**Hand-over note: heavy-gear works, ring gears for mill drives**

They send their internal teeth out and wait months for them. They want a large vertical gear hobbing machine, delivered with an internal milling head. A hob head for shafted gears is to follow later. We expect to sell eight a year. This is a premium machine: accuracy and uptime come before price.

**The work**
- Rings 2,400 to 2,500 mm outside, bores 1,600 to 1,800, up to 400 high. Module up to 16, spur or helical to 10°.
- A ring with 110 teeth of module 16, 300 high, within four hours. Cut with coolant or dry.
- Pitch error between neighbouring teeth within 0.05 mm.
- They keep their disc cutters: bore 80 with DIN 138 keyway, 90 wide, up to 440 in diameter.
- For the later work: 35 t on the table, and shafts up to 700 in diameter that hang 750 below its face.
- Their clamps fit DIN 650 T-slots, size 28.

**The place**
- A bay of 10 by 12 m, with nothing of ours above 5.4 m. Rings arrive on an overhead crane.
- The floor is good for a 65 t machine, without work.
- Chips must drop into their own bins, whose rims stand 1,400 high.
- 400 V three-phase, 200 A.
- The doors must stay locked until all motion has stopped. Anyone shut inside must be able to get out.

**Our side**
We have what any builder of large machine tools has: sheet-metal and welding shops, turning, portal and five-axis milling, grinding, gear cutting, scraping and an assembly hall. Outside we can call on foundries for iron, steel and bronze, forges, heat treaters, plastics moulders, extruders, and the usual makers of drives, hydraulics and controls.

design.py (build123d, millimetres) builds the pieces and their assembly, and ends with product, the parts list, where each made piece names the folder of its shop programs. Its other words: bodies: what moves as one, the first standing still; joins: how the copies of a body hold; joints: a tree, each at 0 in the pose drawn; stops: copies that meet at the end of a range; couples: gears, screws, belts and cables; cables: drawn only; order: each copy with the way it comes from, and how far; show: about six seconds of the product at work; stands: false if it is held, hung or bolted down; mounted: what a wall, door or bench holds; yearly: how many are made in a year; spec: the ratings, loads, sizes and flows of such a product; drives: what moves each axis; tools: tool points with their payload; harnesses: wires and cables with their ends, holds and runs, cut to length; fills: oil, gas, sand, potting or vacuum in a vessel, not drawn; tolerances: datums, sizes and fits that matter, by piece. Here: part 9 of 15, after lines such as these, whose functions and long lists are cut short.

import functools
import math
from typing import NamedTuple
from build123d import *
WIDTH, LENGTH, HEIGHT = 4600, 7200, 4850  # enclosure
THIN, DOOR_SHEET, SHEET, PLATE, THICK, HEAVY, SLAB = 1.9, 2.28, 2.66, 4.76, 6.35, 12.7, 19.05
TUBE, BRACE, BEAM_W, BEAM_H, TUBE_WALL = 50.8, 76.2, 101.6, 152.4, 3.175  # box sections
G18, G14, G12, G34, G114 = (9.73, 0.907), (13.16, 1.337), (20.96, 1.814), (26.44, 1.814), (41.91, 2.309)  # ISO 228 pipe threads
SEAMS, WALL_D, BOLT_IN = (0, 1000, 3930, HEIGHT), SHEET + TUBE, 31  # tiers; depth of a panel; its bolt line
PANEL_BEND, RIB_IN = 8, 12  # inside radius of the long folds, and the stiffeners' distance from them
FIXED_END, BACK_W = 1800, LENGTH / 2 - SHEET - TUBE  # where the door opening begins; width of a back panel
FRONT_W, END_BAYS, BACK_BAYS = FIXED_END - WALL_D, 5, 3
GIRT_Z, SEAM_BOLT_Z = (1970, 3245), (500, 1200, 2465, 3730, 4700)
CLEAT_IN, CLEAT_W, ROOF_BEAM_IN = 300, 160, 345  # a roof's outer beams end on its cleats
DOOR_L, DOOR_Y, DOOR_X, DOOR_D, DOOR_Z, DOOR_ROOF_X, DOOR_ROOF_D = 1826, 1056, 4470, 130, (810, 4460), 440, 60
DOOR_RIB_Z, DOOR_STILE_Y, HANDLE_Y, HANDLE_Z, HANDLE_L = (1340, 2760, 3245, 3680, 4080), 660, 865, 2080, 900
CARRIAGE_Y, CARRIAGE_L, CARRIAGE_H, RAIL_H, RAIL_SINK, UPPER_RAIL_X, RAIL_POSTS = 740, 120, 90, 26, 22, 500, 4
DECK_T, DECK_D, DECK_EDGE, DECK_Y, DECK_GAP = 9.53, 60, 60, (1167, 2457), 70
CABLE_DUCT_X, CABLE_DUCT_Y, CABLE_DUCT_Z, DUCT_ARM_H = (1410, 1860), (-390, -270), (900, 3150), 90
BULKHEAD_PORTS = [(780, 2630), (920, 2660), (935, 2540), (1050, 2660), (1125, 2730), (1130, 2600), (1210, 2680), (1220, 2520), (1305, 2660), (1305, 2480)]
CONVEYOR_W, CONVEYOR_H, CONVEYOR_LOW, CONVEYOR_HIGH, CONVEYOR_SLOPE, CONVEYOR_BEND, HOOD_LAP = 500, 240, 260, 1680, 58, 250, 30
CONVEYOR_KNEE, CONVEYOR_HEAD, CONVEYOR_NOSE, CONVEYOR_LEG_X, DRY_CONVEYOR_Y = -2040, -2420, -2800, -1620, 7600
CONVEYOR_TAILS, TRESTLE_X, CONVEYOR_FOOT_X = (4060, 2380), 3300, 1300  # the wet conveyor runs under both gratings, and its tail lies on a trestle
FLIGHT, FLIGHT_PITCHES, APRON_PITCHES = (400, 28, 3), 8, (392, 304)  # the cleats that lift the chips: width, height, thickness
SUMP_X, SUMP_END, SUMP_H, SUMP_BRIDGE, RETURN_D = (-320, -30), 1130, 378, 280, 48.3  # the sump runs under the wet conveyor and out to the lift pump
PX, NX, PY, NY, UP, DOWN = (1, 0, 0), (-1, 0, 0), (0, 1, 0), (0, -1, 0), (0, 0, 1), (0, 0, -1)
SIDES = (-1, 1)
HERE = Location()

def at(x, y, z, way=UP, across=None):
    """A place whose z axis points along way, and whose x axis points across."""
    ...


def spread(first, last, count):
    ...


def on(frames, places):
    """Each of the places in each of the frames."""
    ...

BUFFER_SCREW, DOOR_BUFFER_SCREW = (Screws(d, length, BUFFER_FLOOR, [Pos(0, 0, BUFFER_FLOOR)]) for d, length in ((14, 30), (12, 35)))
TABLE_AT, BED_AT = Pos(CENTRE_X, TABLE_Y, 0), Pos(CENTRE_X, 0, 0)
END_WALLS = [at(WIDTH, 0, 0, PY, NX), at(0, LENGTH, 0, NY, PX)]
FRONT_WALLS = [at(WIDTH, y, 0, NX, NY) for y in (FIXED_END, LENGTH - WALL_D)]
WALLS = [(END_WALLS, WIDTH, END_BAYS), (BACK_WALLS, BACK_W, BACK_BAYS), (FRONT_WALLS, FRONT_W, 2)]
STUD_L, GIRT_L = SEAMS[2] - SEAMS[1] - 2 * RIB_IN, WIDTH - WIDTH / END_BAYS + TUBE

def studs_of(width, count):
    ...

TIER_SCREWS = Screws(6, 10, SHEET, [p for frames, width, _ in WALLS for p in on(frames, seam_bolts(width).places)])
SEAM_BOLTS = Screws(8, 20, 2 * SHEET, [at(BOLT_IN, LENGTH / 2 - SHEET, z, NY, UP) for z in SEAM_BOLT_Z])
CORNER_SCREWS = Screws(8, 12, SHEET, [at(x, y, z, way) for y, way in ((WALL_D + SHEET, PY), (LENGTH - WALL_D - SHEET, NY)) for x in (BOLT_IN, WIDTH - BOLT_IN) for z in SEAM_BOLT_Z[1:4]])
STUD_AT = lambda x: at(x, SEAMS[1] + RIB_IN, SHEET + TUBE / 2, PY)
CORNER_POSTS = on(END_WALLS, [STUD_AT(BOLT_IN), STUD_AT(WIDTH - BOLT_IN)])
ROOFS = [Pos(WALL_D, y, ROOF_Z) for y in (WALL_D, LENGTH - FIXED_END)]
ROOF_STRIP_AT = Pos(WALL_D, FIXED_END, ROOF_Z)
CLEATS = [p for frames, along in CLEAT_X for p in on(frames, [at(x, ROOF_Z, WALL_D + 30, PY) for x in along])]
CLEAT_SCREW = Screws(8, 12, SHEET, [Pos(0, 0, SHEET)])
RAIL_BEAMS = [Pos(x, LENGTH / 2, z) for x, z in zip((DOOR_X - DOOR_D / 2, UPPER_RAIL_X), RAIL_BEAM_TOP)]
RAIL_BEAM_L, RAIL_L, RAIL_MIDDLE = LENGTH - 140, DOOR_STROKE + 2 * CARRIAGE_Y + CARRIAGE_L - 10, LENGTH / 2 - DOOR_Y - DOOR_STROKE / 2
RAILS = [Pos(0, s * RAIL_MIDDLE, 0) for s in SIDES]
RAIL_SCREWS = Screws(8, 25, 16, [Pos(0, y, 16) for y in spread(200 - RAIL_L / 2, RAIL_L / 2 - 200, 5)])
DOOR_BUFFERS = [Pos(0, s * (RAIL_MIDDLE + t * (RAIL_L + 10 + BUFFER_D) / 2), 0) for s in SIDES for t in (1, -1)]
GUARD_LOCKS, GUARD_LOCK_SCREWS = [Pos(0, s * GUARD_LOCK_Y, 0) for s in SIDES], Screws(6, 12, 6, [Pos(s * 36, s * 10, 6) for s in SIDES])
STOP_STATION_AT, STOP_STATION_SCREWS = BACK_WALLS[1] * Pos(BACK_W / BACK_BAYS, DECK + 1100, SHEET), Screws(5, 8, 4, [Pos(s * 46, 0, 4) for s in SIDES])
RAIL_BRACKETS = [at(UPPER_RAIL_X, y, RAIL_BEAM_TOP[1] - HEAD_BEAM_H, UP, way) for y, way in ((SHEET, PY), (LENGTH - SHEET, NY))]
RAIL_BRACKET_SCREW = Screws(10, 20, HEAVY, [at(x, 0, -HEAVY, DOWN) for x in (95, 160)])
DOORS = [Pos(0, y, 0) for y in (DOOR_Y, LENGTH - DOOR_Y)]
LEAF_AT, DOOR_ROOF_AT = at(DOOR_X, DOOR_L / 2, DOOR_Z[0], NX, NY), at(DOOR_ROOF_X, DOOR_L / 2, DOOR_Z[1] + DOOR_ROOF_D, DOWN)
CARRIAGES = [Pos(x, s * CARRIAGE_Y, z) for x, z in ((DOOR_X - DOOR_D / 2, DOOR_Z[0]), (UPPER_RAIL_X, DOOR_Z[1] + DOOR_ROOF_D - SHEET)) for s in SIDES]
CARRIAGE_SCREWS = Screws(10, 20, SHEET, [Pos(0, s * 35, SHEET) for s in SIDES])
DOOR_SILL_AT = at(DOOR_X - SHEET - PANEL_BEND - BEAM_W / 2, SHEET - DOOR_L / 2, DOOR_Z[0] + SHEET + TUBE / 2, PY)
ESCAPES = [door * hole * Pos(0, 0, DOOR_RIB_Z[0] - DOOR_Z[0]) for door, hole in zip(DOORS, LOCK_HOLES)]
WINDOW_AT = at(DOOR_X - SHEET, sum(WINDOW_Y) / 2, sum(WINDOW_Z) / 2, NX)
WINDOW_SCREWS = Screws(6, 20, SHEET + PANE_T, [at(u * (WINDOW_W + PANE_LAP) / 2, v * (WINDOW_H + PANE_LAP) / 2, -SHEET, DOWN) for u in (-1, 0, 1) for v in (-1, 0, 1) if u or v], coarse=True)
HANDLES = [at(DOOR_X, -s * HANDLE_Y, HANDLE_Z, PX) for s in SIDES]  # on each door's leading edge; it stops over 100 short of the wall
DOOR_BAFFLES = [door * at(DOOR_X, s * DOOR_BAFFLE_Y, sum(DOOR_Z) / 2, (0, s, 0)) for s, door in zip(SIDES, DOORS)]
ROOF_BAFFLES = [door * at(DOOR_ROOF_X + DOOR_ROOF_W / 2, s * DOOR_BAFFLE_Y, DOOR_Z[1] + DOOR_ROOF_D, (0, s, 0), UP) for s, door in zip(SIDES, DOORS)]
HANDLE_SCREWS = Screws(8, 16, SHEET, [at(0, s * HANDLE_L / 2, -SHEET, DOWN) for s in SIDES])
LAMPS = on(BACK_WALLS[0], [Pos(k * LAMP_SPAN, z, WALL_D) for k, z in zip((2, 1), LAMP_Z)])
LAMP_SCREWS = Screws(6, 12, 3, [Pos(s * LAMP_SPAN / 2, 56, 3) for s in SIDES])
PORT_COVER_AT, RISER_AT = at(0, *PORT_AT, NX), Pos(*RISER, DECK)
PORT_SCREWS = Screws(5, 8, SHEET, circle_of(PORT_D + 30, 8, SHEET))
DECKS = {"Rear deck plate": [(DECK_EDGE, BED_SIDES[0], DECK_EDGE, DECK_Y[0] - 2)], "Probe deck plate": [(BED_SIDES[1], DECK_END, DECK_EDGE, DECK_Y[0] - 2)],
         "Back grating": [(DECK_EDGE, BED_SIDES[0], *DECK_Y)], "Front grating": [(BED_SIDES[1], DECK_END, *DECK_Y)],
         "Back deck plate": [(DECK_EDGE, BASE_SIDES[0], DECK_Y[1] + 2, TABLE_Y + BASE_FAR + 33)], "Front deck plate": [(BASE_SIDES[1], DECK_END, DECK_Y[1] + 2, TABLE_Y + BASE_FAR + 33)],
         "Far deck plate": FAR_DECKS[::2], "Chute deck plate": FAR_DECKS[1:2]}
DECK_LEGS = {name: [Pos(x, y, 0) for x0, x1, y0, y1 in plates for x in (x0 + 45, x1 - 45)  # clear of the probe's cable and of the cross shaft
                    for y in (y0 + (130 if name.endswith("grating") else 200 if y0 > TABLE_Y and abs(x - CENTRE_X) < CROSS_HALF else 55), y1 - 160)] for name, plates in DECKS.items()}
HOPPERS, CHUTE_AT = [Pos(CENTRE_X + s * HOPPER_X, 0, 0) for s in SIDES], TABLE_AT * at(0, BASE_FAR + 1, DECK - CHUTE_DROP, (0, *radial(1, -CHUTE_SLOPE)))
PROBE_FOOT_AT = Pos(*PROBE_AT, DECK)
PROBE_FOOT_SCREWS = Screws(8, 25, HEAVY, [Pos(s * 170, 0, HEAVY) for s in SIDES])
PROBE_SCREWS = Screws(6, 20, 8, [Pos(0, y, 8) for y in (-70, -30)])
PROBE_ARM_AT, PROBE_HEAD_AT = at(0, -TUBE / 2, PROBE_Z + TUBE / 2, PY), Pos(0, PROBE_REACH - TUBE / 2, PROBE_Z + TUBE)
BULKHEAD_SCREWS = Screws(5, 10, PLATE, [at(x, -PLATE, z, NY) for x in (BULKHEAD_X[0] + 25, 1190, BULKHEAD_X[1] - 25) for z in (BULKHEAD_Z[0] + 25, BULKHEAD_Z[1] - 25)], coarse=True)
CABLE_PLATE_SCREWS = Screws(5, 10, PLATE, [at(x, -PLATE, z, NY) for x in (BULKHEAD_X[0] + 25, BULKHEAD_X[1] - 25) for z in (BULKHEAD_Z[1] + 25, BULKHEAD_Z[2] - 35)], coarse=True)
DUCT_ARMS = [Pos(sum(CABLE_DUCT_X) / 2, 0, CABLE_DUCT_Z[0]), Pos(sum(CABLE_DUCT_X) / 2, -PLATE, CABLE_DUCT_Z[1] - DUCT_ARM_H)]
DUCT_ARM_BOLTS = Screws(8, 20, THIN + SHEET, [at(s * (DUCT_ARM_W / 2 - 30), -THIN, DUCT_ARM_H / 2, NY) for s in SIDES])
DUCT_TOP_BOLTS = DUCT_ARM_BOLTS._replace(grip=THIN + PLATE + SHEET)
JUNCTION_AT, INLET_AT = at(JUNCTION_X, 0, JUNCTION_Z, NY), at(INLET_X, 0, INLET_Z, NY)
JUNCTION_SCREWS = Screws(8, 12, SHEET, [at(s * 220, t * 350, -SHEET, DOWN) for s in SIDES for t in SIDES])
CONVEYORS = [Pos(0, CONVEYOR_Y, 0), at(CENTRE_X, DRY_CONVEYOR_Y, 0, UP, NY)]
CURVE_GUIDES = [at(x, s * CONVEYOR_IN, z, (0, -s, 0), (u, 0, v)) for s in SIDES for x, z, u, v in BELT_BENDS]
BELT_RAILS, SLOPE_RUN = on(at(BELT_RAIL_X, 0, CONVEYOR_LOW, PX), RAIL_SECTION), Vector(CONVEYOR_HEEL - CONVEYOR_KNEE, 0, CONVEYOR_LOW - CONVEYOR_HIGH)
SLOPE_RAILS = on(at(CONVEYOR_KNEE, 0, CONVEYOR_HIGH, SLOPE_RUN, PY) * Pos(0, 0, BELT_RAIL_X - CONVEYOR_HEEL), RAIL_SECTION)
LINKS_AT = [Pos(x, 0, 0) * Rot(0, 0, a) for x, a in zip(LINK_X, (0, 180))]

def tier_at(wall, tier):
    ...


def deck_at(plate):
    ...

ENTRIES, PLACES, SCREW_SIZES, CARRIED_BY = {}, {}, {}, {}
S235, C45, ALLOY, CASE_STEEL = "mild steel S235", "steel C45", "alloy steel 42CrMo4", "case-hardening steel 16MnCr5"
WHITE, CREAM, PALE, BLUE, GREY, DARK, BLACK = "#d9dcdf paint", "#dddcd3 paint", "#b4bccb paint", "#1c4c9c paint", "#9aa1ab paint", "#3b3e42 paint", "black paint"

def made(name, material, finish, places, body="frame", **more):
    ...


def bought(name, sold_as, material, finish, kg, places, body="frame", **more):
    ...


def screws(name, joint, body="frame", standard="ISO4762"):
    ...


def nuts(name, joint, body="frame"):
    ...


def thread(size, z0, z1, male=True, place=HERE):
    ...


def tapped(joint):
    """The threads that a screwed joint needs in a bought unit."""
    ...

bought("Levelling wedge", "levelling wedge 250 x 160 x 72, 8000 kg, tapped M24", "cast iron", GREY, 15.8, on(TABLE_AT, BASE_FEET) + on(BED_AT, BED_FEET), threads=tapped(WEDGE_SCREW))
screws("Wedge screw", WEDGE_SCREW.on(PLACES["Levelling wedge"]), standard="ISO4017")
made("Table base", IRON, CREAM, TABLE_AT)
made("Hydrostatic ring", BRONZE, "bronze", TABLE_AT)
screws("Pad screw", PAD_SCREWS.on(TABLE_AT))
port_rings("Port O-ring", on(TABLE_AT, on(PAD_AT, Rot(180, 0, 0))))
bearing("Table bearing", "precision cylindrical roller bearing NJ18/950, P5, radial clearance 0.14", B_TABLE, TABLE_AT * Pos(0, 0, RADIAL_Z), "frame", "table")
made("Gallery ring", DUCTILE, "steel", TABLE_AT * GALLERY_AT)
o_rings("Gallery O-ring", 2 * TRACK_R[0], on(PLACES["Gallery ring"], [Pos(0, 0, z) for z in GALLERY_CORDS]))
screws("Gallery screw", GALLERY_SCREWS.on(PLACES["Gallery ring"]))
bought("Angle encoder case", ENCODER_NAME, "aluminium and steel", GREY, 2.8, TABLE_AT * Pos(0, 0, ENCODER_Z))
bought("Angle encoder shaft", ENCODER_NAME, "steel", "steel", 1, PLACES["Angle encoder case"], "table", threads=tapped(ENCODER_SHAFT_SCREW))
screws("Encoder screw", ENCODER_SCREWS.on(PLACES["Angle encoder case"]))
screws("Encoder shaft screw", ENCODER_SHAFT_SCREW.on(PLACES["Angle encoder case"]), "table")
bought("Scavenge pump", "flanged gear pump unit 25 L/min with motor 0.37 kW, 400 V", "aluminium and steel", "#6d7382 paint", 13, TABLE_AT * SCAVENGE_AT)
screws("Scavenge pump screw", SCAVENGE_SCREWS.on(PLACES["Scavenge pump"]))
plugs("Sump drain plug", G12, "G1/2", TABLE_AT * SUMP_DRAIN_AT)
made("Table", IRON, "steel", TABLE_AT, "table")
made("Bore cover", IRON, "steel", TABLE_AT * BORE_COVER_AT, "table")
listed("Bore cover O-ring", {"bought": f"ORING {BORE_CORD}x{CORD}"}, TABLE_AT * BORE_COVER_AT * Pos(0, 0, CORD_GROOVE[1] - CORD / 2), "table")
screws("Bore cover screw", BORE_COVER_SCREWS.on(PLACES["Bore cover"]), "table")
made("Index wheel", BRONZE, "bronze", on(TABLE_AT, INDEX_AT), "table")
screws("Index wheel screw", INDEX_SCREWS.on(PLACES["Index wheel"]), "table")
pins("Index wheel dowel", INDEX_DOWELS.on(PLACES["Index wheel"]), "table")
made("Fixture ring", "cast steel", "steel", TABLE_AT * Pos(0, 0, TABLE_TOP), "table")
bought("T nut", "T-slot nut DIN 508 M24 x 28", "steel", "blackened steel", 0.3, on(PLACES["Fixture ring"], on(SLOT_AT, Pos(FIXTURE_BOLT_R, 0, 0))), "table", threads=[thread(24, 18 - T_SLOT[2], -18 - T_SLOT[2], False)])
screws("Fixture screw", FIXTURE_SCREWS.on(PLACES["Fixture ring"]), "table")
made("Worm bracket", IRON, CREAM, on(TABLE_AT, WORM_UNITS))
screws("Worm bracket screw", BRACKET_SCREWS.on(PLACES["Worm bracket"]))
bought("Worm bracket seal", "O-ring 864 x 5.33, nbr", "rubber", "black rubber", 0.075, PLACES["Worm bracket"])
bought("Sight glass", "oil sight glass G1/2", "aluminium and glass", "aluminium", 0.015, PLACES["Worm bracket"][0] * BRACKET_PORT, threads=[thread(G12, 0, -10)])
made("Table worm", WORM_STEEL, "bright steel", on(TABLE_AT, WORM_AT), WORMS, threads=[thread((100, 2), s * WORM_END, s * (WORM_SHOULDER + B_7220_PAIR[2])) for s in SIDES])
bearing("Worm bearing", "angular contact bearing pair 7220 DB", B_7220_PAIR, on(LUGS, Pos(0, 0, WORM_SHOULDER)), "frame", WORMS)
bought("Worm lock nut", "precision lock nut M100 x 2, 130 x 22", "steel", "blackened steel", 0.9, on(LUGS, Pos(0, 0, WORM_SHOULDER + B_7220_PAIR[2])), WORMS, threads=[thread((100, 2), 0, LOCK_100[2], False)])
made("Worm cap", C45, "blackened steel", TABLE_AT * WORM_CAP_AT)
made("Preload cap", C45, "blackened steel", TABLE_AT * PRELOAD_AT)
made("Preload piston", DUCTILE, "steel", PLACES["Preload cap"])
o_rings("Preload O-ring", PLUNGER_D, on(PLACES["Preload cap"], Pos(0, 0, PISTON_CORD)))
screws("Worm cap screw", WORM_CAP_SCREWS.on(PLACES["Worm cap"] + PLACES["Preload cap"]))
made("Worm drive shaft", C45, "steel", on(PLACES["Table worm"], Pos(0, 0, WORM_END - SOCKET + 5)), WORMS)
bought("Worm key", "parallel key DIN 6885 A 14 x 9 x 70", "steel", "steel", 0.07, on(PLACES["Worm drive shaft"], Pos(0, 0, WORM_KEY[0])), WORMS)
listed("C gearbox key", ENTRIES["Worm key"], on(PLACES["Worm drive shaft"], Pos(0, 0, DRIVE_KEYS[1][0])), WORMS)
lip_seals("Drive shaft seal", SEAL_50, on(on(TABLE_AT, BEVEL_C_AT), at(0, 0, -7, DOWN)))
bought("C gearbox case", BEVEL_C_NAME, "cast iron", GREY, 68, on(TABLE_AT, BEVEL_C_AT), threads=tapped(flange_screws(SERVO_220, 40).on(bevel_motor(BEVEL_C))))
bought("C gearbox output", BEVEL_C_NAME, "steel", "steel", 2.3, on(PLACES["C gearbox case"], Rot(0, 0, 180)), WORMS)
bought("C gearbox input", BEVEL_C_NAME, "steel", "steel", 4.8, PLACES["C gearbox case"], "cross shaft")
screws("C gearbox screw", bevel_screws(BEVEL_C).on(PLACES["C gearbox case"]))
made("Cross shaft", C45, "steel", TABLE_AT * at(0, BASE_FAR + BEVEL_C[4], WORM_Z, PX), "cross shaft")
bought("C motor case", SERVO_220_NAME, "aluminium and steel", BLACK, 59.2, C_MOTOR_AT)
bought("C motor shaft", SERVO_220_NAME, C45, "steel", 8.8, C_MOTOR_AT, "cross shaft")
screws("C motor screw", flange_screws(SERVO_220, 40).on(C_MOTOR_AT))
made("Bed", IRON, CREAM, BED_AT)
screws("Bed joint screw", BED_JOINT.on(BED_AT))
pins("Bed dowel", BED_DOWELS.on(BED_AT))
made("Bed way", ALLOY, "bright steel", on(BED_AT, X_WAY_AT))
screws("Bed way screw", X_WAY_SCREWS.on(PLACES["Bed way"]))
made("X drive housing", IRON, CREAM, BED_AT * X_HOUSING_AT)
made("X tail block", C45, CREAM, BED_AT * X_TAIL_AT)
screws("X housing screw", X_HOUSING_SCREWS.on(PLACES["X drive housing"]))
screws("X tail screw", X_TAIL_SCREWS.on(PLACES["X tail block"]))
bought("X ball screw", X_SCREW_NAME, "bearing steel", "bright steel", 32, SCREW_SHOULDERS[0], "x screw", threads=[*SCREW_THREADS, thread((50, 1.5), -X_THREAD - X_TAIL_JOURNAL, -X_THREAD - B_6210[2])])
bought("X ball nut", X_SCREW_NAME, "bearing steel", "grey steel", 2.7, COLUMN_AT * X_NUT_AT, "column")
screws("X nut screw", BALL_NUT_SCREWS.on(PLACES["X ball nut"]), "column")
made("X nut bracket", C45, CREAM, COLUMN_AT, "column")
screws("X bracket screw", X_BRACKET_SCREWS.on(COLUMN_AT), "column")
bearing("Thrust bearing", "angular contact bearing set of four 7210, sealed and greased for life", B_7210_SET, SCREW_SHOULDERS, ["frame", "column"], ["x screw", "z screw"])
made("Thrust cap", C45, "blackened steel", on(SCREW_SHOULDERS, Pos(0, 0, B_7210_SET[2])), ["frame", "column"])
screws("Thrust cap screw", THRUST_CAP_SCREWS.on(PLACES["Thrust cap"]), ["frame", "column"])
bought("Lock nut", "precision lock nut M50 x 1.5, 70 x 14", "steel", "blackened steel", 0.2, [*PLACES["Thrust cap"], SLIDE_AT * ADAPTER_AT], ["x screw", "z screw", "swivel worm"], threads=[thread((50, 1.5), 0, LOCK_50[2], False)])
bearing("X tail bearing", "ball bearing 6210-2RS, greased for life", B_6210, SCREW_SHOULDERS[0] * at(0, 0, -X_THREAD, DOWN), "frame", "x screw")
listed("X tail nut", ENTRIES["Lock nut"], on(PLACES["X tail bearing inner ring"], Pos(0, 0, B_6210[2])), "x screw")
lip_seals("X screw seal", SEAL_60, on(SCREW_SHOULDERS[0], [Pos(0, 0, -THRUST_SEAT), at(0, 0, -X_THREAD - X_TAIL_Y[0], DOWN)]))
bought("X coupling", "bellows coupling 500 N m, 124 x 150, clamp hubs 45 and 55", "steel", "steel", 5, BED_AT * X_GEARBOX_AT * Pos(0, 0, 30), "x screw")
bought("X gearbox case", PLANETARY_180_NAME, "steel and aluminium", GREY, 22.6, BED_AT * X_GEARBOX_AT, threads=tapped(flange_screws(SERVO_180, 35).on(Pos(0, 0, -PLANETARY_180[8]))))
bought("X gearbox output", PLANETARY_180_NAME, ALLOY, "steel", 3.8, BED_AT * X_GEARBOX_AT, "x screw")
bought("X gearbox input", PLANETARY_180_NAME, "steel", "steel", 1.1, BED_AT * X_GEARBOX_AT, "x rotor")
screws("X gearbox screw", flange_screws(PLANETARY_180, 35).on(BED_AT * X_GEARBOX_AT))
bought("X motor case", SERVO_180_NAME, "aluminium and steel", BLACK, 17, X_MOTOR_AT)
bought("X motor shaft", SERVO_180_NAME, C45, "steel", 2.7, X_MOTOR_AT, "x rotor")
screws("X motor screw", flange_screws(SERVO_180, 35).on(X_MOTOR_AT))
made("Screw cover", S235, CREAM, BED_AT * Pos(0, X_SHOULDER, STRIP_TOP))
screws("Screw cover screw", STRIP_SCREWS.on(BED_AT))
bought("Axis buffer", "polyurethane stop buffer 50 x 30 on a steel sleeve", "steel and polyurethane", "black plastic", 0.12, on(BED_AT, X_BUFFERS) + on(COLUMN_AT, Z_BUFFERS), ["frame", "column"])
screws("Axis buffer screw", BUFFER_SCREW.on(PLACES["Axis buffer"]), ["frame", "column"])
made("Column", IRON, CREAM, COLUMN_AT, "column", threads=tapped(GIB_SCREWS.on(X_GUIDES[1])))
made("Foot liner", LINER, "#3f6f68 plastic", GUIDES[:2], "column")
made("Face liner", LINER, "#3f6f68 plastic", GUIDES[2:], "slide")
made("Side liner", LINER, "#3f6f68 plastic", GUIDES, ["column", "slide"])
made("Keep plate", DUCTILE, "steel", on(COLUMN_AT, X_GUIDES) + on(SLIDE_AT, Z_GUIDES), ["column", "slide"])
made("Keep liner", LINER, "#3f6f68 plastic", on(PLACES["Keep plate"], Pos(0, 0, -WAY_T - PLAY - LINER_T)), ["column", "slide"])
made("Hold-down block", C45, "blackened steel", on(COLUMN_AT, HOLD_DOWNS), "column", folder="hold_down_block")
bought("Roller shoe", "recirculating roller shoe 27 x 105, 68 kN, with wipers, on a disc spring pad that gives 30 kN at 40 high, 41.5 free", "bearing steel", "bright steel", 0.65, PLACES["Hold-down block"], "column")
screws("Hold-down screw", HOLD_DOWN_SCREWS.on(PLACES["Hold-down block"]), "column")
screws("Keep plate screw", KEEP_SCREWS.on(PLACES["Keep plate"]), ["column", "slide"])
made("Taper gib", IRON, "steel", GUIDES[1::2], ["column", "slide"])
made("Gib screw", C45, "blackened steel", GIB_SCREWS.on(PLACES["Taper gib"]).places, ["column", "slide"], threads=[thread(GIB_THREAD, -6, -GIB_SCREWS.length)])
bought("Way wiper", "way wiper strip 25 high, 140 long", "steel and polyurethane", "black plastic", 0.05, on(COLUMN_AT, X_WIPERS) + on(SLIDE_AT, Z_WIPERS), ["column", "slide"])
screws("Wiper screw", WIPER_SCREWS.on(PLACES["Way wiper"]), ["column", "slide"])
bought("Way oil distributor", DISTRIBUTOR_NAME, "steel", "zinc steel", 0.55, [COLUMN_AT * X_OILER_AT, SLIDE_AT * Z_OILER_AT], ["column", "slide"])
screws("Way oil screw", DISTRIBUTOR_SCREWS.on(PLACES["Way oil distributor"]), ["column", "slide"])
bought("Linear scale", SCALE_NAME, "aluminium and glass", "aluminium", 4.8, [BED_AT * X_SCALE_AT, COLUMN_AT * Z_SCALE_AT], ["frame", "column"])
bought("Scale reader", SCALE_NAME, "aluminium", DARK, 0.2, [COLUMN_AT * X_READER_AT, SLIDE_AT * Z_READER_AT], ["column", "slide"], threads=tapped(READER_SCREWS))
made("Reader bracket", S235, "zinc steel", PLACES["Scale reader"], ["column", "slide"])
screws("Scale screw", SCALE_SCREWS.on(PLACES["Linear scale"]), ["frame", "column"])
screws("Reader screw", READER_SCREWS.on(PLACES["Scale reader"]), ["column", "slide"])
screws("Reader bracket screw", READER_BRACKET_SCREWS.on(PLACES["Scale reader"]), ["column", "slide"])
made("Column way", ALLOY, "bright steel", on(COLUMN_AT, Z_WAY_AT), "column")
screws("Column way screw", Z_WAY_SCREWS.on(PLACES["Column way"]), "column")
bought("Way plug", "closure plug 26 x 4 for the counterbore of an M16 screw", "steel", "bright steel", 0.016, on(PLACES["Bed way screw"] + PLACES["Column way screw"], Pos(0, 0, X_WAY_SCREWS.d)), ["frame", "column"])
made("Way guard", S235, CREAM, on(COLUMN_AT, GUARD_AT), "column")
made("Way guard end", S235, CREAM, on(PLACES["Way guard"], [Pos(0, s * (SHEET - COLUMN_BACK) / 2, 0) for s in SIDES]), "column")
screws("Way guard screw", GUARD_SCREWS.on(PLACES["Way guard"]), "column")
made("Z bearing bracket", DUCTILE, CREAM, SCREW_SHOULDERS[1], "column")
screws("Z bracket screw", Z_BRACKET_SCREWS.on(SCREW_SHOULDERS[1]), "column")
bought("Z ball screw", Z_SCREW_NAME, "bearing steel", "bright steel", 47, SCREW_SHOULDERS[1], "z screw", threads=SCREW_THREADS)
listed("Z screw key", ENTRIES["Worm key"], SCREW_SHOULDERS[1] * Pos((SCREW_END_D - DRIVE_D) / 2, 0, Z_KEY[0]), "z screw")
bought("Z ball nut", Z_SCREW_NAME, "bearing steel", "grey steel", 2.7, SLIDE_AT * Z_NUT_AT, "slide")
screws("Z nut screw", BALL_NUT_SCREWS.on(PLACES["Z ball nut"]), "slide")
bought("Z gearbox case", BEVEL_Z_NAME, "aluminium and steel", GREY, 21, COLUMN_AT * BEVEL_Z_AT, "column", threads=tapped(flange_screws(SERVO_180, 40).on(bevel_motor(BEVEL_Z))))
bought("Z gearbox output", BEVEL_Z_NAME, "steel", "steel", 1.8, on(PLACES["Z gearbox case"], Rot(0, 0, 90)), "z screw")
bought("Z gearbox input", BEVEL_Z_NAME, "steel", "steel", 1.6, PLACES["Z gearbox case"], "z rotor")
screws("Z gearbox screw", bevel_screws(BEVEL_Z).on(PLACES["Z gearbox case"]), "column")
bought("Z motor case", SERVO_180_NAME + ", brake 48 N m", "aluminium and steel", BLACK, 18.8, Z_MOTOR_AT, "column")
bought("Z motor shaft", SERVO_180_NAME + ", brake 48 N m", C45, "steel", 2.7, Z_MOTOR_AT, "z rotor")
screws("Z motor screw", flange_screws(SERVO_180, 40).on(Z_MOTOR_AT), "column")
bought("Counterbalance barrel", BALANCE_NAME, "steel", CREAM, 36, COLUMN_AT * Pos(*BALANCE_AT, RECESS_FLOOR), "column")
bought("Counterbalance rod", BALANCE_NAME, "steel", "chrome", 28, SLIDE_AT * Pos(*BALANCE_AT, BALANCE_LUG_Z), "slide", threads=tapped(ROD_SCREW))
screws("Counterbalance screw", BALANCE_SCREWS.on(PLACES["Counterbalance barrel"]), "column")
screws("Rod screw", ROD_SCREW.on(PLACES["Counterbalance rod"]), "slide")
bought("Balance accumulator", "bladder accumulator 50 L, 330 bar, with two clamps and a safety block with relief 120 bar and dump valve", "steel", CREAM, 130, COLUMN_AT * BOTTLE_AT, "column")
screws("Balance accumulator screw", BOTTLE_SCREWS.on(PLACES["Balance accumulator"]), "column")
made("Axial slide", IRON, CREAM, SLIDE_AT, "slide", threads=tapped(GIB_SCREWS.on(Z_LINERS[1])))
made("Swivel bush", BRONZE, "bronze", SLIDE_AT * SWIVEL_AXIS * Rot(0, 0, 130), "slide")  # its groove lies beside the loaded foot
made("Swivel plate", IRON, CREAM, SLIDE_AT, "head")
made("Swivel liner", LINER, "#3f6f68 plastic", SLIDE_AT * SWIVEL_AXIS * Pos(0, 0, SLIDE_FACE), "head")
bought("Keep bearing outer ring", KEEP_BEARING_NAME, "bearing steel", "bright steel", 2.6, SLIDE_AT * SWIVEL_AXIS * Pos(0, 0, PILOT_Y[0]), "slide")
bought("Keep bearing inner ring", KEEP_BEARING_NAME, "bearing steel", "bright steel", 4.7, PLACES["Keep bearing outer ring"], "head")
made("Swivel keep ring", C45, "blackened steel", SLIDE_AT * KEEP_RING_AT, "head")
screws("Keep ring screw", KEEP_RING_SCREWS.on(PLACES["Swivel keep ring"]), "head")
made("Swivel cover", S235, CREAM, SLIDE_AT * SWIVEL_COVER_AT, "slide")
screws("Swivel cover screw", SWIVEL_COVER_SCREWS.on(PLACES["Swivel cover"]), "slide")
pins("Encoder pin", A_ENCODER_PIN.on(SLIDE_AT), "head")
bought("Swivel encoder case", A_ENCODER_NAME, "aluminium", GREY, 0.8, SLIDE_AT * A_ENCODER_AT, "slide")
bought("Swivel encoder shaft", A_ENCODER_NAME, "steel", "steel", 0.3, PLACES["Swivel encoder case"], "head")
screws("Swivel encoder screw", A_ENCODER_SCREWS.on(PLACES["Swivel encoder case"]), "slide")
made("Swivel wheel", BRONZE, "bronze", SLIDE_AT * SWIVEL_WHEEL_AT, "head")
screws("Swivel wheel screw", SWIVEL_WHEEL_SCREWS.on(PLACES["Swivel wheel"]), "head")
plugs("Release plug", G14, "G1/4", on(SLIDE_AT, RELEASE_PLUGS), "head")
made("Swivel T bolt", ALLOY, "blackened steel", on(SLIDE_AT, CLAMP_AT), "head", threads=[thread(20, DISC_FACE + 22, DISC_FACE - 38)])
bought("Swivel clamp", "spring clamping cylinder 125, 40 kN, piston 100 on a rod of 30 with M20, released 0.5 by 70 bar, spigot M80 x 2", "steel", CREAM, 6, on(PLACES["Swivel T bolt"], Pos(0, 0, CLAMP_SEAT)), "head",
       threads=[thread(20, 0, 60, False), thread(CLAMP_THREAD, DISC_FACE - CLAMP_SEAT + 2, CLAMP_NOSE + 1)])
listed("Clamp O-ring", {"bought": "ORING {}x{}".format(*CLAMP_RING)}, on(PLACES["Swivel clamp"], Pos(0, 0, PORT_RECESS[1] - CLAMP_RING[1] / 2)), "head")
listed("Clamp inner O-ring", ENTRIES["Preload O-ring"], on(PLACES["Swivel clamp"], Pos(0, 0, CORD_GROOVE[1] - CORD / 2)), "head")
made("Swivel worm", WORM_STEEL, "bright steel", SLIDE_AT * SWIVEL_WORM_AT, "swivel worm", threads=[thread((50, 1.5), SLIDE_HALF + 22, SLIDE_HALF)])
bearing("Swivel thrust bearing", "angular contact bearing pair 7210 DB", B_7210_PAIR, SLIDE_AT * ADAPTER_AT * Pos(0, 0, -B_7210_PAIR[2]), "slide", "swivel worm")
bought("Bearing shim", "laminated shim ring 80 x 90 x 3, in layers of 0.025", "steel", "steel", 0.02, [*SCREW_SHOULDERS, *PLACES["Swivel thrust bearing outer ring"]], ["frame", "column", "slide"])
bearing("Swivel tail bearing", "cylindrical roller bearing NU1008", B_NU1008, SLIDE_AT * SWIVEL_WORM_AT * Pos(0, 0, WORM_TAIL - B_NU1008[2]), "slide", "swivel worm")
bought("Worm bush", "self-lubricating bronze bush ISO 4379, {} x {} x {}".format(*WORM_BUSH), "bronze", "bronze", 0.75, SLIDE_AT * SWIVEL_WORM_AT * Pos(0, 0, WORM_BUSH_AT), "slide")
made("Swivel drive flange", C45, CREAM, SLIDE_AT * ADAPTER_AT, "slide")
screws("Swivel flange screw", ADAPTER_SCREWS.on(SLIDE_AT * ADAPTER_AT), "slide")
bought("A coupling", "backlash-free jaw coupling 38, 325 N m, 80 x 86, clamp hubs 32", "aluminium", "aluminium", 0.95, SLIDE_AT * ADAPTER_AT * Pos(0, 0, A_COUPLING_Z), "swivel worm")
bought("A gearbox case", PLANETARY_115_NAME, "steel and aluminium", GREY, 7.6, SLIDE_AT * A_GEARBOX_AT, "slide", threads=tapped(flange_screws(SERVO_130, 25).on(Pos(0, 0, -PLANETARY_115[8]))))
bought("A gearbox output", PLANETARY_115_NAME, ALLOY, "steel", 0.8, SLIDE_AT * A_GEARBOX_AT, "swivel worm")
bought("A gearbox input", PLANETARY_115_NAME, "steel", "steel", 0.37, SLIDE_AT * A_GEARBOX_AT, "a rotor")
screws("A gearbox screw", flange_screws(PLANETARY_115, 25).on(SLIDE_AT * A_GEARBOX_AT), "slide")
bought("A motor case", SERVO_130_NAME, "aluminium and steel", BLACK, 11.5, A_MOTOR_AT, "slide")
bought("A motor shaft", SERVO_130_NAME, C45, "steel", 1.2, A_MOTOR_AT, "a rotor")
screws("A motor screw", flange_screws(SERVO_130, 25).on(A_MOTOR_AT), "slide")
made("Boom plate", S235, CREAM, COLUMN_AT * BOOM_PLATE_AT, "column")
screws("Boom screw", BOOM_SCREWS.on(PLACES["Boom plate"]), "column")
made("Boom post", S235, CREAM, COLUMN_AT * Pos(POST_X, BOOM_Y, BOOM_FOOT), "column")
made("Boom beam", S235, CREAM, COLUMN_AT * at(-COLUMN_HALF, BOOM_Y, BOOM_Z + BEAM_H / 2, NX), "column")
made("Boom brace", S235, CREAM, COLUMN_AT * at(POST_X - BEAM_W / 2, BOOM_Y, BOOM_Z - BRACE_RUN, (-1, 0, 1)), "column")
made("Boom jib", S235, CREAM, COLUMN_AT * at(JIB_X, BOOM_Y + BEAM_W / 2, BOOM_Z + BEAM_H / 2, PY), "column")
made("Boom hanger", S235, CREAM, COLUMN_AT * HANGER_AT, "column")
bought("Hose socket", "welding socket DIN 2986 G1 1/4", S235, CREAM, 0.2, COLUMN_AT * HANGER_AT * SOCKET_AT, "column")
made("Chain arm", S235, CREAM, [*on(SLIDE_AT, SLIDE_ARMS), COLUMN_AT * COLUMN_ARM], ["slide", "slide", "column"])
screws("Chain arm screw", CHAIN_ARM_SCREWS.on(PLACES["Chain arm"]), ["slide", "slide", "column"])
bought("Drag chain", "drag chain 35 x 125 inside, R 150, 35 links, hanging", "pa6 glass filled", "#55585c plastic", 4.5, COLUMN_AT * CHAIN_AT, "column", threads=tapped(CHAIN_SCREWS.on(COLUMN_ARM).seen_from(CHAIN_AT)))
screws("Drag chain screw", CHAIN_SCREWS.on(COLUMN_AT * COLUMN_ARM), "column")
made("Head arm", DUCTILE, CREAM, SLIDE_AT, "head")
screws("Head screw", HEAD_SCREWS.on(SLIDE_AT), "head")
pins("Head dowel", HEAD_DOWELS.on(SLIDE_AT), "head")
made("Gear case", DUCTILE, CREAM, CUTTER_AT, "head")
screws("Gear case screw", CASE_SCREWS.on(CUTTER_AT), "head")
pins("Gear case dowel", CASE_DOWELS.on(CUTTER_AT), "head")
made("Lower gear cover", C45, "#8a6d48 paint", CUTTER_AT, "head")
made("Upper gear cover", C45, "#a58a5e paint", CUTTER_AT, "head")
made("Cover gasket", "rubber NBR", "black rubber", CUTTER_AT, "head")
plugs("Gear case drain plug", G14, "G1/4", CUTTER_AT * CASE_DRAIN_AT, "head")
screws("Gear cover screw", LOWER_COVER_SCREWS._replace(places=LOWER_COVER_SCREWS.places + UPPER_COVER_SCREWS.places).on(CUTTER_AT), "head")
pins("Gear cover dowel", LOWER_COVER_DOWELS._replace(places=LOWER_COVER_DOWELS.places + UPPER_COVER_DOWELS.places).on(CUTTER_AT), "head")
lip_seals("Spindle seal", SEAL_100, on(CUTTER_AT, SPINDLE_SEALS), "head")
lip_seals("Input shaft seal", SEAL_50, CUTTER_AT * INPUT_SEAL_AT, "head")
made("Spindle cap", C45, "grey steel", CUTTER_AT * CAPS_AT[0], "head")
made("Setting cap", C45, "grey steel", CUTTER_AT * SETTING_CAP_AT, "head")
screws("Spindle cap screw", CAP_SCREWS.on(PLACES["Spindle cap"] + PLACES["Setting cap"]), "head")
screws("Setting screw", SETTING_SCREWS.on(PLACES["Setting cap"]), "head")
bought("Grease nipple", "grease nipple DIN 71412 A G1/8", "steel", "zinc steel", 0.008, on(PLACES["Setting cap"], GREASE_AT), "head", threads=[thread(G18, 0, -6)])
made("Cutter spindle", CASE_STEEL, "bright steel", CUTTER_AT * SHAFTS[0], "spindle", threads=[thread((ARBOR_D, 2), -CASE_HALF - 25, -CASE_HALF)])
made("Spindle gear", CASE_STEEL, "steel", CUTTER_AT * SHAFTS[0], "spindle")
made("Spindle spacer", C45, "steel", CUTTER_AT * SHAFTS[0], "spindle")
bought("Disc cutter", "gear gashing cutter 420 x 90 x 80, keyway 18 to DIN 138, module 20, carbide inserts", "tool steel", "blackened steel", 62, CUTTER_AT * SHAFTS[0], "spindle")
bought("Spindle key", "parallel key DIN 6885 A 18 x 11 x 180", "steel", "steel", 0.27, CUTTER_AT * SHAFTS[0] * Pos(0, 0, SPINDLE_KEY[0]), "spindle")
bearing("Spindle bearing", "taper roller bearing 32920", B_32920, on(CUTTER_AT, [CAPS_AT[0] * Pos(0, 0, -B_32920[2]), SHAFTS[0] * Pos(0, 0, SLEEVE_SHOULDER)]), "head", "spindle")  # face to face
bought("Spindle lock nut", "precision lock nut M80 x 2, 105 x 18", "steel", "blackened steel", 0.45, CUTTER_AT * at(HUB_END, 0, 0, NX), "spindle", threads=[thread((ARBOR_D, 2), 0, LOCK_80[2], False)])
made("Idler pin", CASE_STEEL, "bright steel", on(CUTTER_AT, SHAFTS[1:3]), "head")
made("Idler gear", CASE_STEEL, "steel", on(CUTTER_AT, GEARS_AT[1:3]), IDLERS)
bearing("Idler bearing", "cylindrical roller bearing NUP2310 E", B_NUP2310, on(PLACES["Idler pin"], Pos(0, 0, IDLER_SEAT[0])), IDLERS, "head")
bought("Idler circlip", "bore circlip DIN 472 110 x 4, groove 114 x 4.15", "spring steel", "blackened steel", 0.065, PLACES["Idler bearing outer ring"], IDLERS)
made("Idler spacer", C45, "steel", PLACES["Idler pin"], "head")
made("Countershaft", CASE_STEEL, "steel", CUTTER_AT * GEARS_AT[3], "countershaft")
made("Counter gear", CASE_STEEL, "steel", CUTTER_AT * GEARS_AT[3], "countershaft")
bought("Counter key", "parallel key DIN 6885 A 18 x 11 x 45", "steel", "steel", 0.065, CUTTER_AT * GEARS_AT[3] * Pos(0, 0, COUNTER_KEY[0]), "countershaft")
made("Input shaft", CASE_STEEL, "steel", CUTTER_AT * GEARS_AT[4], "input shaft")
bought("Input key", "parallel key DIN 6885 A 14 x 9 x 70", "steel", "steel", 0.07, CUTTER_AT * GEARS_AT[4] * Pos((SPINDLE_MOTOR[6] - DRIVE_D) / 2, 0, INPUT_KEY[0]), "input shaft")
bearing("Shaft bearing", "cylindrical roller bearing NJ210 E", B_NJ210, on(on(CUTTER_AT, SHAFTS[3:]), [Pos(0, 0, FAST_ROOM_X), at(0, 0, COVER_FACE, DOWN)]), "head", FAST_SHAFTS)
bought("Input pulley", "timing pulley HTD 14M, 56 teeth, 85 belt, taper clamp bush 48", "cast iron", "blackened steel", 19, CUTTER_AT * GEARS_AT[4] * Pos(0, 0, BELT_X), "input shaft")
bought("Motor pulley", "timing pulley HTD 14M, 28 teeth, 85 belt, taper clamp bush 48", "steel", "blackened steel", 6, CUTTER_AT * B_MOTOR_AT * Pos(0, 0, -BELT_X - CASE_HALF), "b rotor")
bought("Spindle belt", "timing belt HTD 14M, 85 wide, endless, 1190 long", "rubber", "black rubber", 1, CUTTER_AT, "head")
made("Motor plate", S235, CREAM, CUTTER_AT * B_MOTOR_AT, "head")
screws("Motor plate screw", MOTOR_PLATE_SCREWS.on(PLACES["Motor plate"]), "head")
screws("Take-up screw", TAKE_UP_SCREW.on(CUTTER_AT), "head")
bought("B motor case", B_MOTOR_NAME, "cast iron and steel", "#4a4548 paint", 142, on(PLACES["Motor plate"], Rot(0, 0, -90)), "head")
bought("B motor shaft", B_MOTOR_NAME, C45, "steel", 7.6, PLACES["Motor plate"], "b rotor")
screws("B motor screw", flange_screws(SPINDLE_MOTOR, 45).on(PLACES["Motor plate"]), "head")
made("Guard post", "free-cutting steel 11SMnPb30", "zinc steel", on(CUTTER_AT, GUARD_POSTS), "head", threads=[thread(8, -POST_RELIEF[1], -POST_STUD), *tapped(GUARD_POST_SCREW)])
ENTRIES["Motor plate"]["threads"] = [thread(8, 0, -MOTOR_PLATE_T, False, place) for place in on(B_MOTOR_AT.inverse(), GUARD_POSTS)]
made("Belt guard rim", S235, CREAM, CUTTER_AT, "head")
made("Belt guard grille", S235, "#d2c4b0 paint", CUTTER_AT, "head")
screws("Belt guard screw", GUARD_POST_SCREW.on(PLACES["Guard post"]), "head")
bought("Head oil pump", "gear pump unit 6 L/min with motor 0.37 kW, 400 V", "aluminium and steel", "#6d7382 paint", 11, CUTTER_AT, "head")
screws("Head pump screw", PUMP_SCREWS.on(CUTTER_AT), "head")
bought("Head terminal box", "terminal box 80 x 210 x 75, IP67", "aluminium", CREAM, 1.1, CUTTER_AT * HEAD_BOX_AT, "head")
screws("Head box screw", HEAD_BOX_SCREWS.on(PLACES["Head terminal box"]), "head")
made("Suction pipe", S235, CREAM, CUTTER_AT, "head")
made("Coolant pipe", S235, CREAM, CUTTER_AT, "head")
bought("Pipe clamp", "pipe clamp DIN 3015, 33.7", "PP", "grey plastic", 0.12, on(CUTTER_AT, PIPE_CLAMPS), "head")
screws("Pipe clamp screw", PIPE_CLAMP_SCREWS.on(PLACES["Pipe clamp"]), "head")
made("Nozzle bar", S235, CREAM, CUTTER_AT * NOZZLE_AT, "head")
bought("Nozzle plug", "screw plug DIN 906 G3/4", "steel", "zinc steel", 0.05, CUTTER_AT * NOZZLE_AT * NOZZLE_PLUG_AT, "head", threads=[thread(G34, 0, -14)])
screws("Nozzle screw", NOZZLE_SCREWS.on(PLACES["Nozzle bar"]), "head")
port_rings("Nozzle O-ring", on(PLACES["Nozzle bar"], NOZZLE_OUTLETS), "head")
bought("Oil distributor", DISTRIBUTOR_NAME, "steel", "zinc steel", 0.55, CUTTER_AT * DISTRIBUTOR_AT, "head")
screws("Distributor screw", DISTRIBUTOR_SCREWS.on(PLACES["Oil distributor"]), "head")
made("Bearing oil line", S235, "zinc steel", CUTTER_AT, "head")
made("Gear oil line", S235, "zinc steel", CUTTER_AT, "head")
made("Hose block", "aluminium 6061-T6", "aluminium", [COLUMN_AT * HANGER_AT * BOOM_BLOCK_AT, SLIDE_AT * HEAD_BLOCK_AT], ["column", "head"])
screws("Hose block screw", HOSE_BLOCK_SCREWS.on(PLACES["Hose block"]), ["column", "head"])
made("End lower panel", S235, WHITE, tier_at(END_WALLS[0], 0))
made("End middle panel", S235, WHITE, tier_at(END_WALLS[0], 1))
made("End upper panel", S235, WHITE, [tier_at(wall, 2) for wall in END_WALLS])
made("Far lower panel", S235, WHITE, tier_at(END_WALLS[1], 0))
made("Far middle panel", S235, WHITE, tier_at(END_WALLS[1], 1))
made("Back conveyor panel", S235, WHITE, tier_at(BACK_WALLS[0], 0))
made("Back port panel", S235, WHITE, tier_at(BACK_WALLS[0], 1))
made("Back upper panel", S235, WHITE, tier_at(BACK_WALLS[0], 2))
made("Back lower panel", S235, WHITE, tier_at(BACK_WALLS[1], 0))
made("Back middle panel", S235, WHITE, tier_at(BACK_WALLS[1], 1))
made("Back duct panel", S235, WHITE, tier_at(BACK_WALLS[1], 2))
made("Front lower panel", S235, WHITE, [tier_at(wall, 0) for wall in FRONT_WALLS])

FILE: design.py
made("Front middle panel", S235, WHITE, [tier_at(wall, 1) for wall in FRONT_WALLS])
made("Front upper panel", S235, WHITE, [tier_at(wall, 2) for wall in FRONT_WALLS])
made("Sill panel", S235, WHITE, at(WIDTH, LENGTH - FIXED_END, 0, NX, NY))
made("Wall stud", S235, WHITE, [p for frames, width, count in WALLS for p in on(frames, [STUD_AT(x) for x in studs_of(width, count)])])
made("Wall girt", S235, WHITE, on(END_WALLS, [at((WIDTH - GIRT_L) / 2, z, WALL_D + TUBE / 4, PX) for z in GIRT_Z]))
made("Corner post", S235, WHITE, CORNER_POSTS)
screws("Tier screw", TIER_SCREWS, standard="ISO4017")
screws("Seam bolt", SEAM_BOLTS, standard="ISO4017")
nuts("Seam nut", SEAM_BOLTS)
screws("Corner screw", CORNER_SCREWS)
made("Roof cleat", S235, WHITE, CLEATS)
screws("Roof screw", CLEAT_SCREW.on(CLEATS))
made("Roof panel", S235, BLUE, ROOFS)
made("Roof strip", S235, WHITE, ROOF_STRIP_AT)
made("Rail bracket", S235, WHITE, RAIL_BRACKETS)
screws("Rail bracket screw", RAIL_BRACKET_SCREW.on(RAIL_BRACKETS), standard="ISO4017")

made("Sill beam", S235, GREY, RAIL_BEAMS[0])
made("Head beam", S235, WHITE, RAIL_BEAMS[1])
made("Sill post", S235, GREY, [Pos(DOOR_X - DOOR_D / 2, y, 0) for y in spread(150, LENGTH - 150, RAIL_POSTS)])
bought("Machine lamp", "machine lamp LED tube 70 x 1320, 50 W, 24 V, IP67", "glass and aluminium", "white plastic", 3.1, LAMPS)
screws("Lamp screw", LAMP_SCREWS.on(LAMPS))
made("Port cover", S235, WHITE, PORT_COVER_AT)
screws("Port screw", PORT_SCREWS.on(PORT_COVER_AT))

# Doors
DOOR_BODIES, DOOR_GUIDE_NAME = ["rear door", "far door"], f"track roller guide 28, rail {RAIL_L} long, two carriages of 4 kN"
bought("Door rail", DOOR_GUIDE_NAME, "steel", "zinc steel", 17, [beam * rail for rail in RAILS for beam in RAIL_BEAMS])
screws("Door rail screw", RAIL_SCREWS.on(PLACES["Door rail"]))
bought("Door carriage", DOOR_GUIDE_NAME, "aluminium and steel", "aluminium", 2.2, on(DOORS, CARRIAGES), DOOR_BODIES, threads=tapped(CARRIAGE_SCREWS))
screws("Carriage screw", CARRIAGE_SCREWS.on(on(DOORS, on(CARRIAGES[:2], Pos(0, 0, PLATE)) + CARRIAGES[2:])), DOOR_BODIES, "ISO4017")
bought("Door buffer", ENTRIES["Axis buffer"]["bought"], "steel and polyurethane", "black plastic", 0.12, on(RAIL_BEAMS, DOOR_BUFFERS))
screws("Door buffer screw", DOOR_BUFFER_SCREW.on(PLACES["Door buffer"]))
LOCK_BODIES, GUARD_LOCK_NAME = ["rear lock", "far lock"], "guard lock actuator with door sensor, spring-thrown bolt 12 that an escape release can press back, throw 20, two safety channels, 24 V 7 W"
bought("Guard lock case", GUARD_LOCK_NAME, "aluminium", "yellow paint", 0.45, on(RAIL_BEAMS[0], GUARD_LOCKS))
bought("Guard lock bolt", GUARD_LOCK_NAME, "stainless steel", "stainless", 0.07, PLACES["Guard lock case"], LOCK_BODIES)
screws("Guard lock screw", GUARD_LOCK_SCREWS.on(PLACES["Guard lock case"]))
bought("Stop station", "emergency stop button in a housing with M12 socket, 2 NC, 24 V, IP67", "PC", "yellow plastic", 0.2, STOP_STATION_AT)
screws("Stop station screw", STOP_STATION_SCREWS.on(STOP_STATION_AT))
made("Door leaf", S235, BLUE, DOORS[0] * LEAF_AT, DOOR_BODIES[0])
made("Far door leaf", S235, BLUE, DOORS[1] * LEAF_AT, DOOR_BODIES[1])
made("Door baffle", S235, BLUE, DOOR_BAFFLES, DOOR_BODIES)
bought("Door lip", "self-adhesive sealing strip 51 x 3, nbr, cut to length", "rubber", "black rubber", 0.7, DOOR_BAFFLES, DOOR_BODIES)
made("Roof baffle", S235, BLUE, ROOF_BAFFLES, DOOR_BODIES)
made("Door roof", S235, BLUE, on(DOORS, DOOR_ROOF_AT), DOOR_BODIES)
made("Door rib", S235, BLUE, on(DOORS, [at(DOOR_X - SHEET - TUBE / 2, RIB_IN - DOOR_L / 2, z, PY) for z in DOOR_RIB_Z]), DOOR_BODIES)
made("Door stile", S235, BLUE, on(DOORS, Pos(DOOR_X - SHEET - TUBE / 2, DOOR_STILE_Y, DOOR_RIB_Z[0] + TUBE / 2)), DOOR_BODIES)
made("Door bottom rail", S235, BLUE, on(DOORS, DOOR_SILL_AT), DOOR_BODIES)
ESCAPE_BODIES, ESCAPE_NAME = ["rear escape release", "far escape release"], "escape release for a guard lock: push rod 12 with red knob and detent, in a weld-on guide with inside door grip"
bought("Escape release guide", ESCAPE_NAME, S235, BLUE, 1.4, [place * Rot(a, 0, 0) for place, a in zip(ESCAPES, (0, 180))], DOOR_BODIES)
bought("Escape release rod", ESCAPE_NAME, "steel", "red paint", 0.7, ESCAPES, ESCAPE_BODIES)
made("Roof rib", S235, BLUE, on(PLACES["Door roof"], [at(RIB_IN, y, SHEET + TUBE / 2, PX) for y in (40, 1280)]), DOOR_BODIES)
made("Roof beam", S235, BLUE, on(ROOFS, [at(RIB_IN, y, SHEET + BEAM_H / 2, PX) for y in spread(ROOF_BEAM_IN, FRONT_W - ROOF_BEAM_IN, 3)]))
made("Door pane", "PC", "clear", on(DOORS, WINDOW_AT), DOOR_BODIES)
made("Window frame", S235, BLUE, on(DOORS, WINDOW_AT), DOOR_BODIES)
screws("Window screw", WINDOW_SCREWS.on(PLACES["Door pane"]), DOOR_BODIES)
bought("Door handle", "tubular handle 30 x 900, M8", "stainless steel", "stainless", 1.1, [door * handle for door, handle in zip(DOORS, HANDLES)], DOOR_BODIES, threads=tapped(HANDLE_SCREWS))
screws("Handle screw", HANDLE_SCREWS.on(PLACES["Door handle"]), DOOR_BODIES)

# Deck
made("Rear deck plate", S235, CREAM, deck_at(DECKS["Rear deck plate"][0]))
made("Probe deck plate", S235, DARK, deck_at(DECKS["Probe deck plate"][0]))
made("Back grating", S235, DARK, deck_at(DECKS["Back grating"][0]))
made("Front grating", S235, DARK, deck_at(DECKS["Front grating"][0]))
made("Back deck plate", S235, DARK, deck_at(DECKS["Back deck plate"][0]))
made("Front deck plate", S235, DARK, deck_at(DECKS["Front deck plate"][0]))
made("Far deck plate", S235, DARK, [deck_at(plate) for plate in DECKS["Far deck plate"]])
made("Chute deck plate", S235, DARK, deck_at(DECKS["Chute deck plate"][0]))
made("Grating hopper", S235, DARK, HOPPERS)
made("Gutter chute", S235, DARK, CHUTE_AT)
made("Gutter spout", S235, DARK, TABLE_AT)
made("Deck leg", S235, DARK, [leg for legs in DECK_LEGS.values() for leg in legs])
made("Probe foot", S235, GREY, PROBE_FOOT_AT)
screws("Probe foot screw", PROBE_FOOT_SCREWS.on(PROBE_FOOT_AT))
made("Probe post", S235, GREY, PROBE_FOOT_AT * Pos(0, 0, HEAVY))
made("Probe arm", S235, GREY, PROBE_FOOT_AT * PROBE_ARM_AT)
bought("Runout probe", "laser runout sensor in a sealed housing, 24 V", "aluminium", "copper", 2.5, PROBE_FOOT_AT * PROBE_HEAD_AT)
screws("Probe screw", PROBE_SCREWS.on(PLACES["Runout probe"]))

# End wall
made("Bulkhead plate", S235, WHITE, HERE)
made("Hose hood", S235, WHITE, HERE)
made("Cable plate", S235, WHITE, HERE)
screws("Bulkhead screw", BULKHEAD_SCREWS._replace(places=BULKHEAD_SCREWS.places + CABLE_PLATE_SCREWS.places))
bought("Bulkhead elbow", "bulkhead elbow fitting G1/2", "steel", "grey steel", 0.2, [at(x, -PLATE, z, NY) for x, z in BULKHEAD_PORTS], threads=[thread(G12, 0, -25)])
made("Cable duct", S235, CREAM, HERE)
made("Duct arm", S235, CREAM, DUCT_ARMS)
made("Duct lid", S235, CREAM, Pos(0, 0, CABLE_DUCT_Z[1]))
screws("Duct foot bolt", DUCT_ARM_BOLTS.on(DUCT_ARMS[0]), standard="ISO4017")
nuts("Duct foot nut", DUCT_ARM_BOLTS.on(DUCT_ARMS[0]))
screws("Duct top bolt", DUCT_TOP_BOLTS.on(DUCT_ARMS[1]), standard="ISO4017")
nuts("Duct top nut", DUCT_TOP_BOLTS.on(DUCT_ARMS[1]))
bought("Junction box", "wall terminal cabinet 520 x 800 x 210 with filter fan 24 V 5 W, IP54", "steel", CREAM, 26, JUNCTION_AT, threads=tapped(JUNCTION_SCREWS))
screws("Junction box screw", JUNCTION_SCREWS.on(JUNCTION_AT))
made("Floor duct", S235, GREY, HERE)
bought("Inlet valve", "bulkhead ball valve G1 1/4, compressed air 6 bar", "brass", "grey steel", 1.9, INLET_AT, threads=[thread(G114, 0, -30), thread(G114, 190, 168, False)])
bought("Air regulator", "air service unit G1 1/4: filter and regulator 0.5 to 8 bar, relieving fine regulator set to 0.2 bar, normally shut 2/2 solenoid valve 24 V 7 W with check valve",
       "aluminium", "aluminium", 1.8, INLET_AT * at(0, 0, -15, DOWN), threads=[thread(G114, 0, 18, False)])
bought("Coolant valve", "bulkhead coolant valve G1 1/4, solenoid 24 V 20 W with hand throttle", "brass", "#2f6fa8 paint", 7, RISER_AT, threads=[thread(G114, 0, -30)])
bought("Inlet nut", "pipe nut DIN 431 G1 1/4", "steel", "zinc steel", 0.1, [INLET_AT * at(0, 0, -SHEET, DOWN), RISER_AT * at(0, 0, -DECK_T, DOWN)], threads=[thread(G114, 0, 11, False)])

# Chip conveyors
HEAD_DRUMS, TAIL_DRUMS = ["wet head drum", "dry head drum"], ["wet tail drum", "dry tail drum"]
DRUM_BEARING_NAME, GEAR_MOTOR_NAME = "flange bearing unit UCFL207 with concentric clamp collar", "shaft-mounted worm gear motor 0.37 kW, 4.5 rpm, 400 V, keyed clamp hub 35"
made("Long conveyor side", S235, PALE, on(CONVEYORS[0], [HERE, Pos(0, CONVEYOR_W - THICK, 0)]))
made("Conveyor side", S235, PALE, on(CONVEYORS[1], [HERE, Pos(0, CONVEYOR_W - THICK, 0)]))
made("Curve guide", S235, PALE, on(CONVEYORS, CURVE_GUIDES))
made("Long belt rail", S235, PALE, on(CONVEYORS[0], BELT_RAILS))
made("Belt rail", S235, PALE, on(CONVEYORS[1], BELT_RAILS))
made("Slope rail", S235, PALE, on(CONVEYORS, SLOPE_RAILS))
made("Long conveyor pan", S235, PALE, CONVEYORS[0])
made("Conveyor pan", S235, PALE, CONVEYORS[1])
made("Sump shell", S235, PALE, CONVEYORS[0])
made("Sump side", S235, PALE, on(CONVEYORS[0], [Pos(x, 0, 0) for x in (SUMP_X[0] - PLATE, SUMP_X[1])]))
bought("Link elbow", "weld elbow 76.1 x 2.6, radius 95, with hose tail", S235, PALE, 1, [conveyor * link for conveyor, link in zip(CONVEYORS, LINKS_AT)])
made("Short conveyor hood", S235, PALE, CONVEYORS[0])
made("Conveyor hood", S235, PALE, CONVEYORS[1])
made("Conveyor leg", S235, PALE, on(CONVEYORS, [Pos(CONVEYOR_LEG_X, s * (CONVEYOR_W + TUBE) / 2, 0) for s in SIDES]))
made("Conveyor foot", S235, PALE, on(CONVEYORS[1], [Pos(CONVEYOR_FOOT_X, s * (CONVEYOR_W + TUBE) / 2, 0) for s in SIDES]))
made("Tail trestle", S235, PALE, CONVEYORS[0] * Pos(TRESTLE_X, 0, 0))
APRON_NAME = "hinged steel apron on roller chain C2060, pitch 38.1, 480 wide, {} pitches, a cleat 400 x 28 at every eighth, closed by a link pin"
bought("Long conveyor belt", APRON_NAME.format(APRON_PITCHES[0]), "steel", "blackened steel", 258, CONVEYORS[0])
bought("Conveyor belt", APRON_NAME.format(APRON_PITCHES[1]), "steel", "blackened steel", 200, CONVEYORS[1])
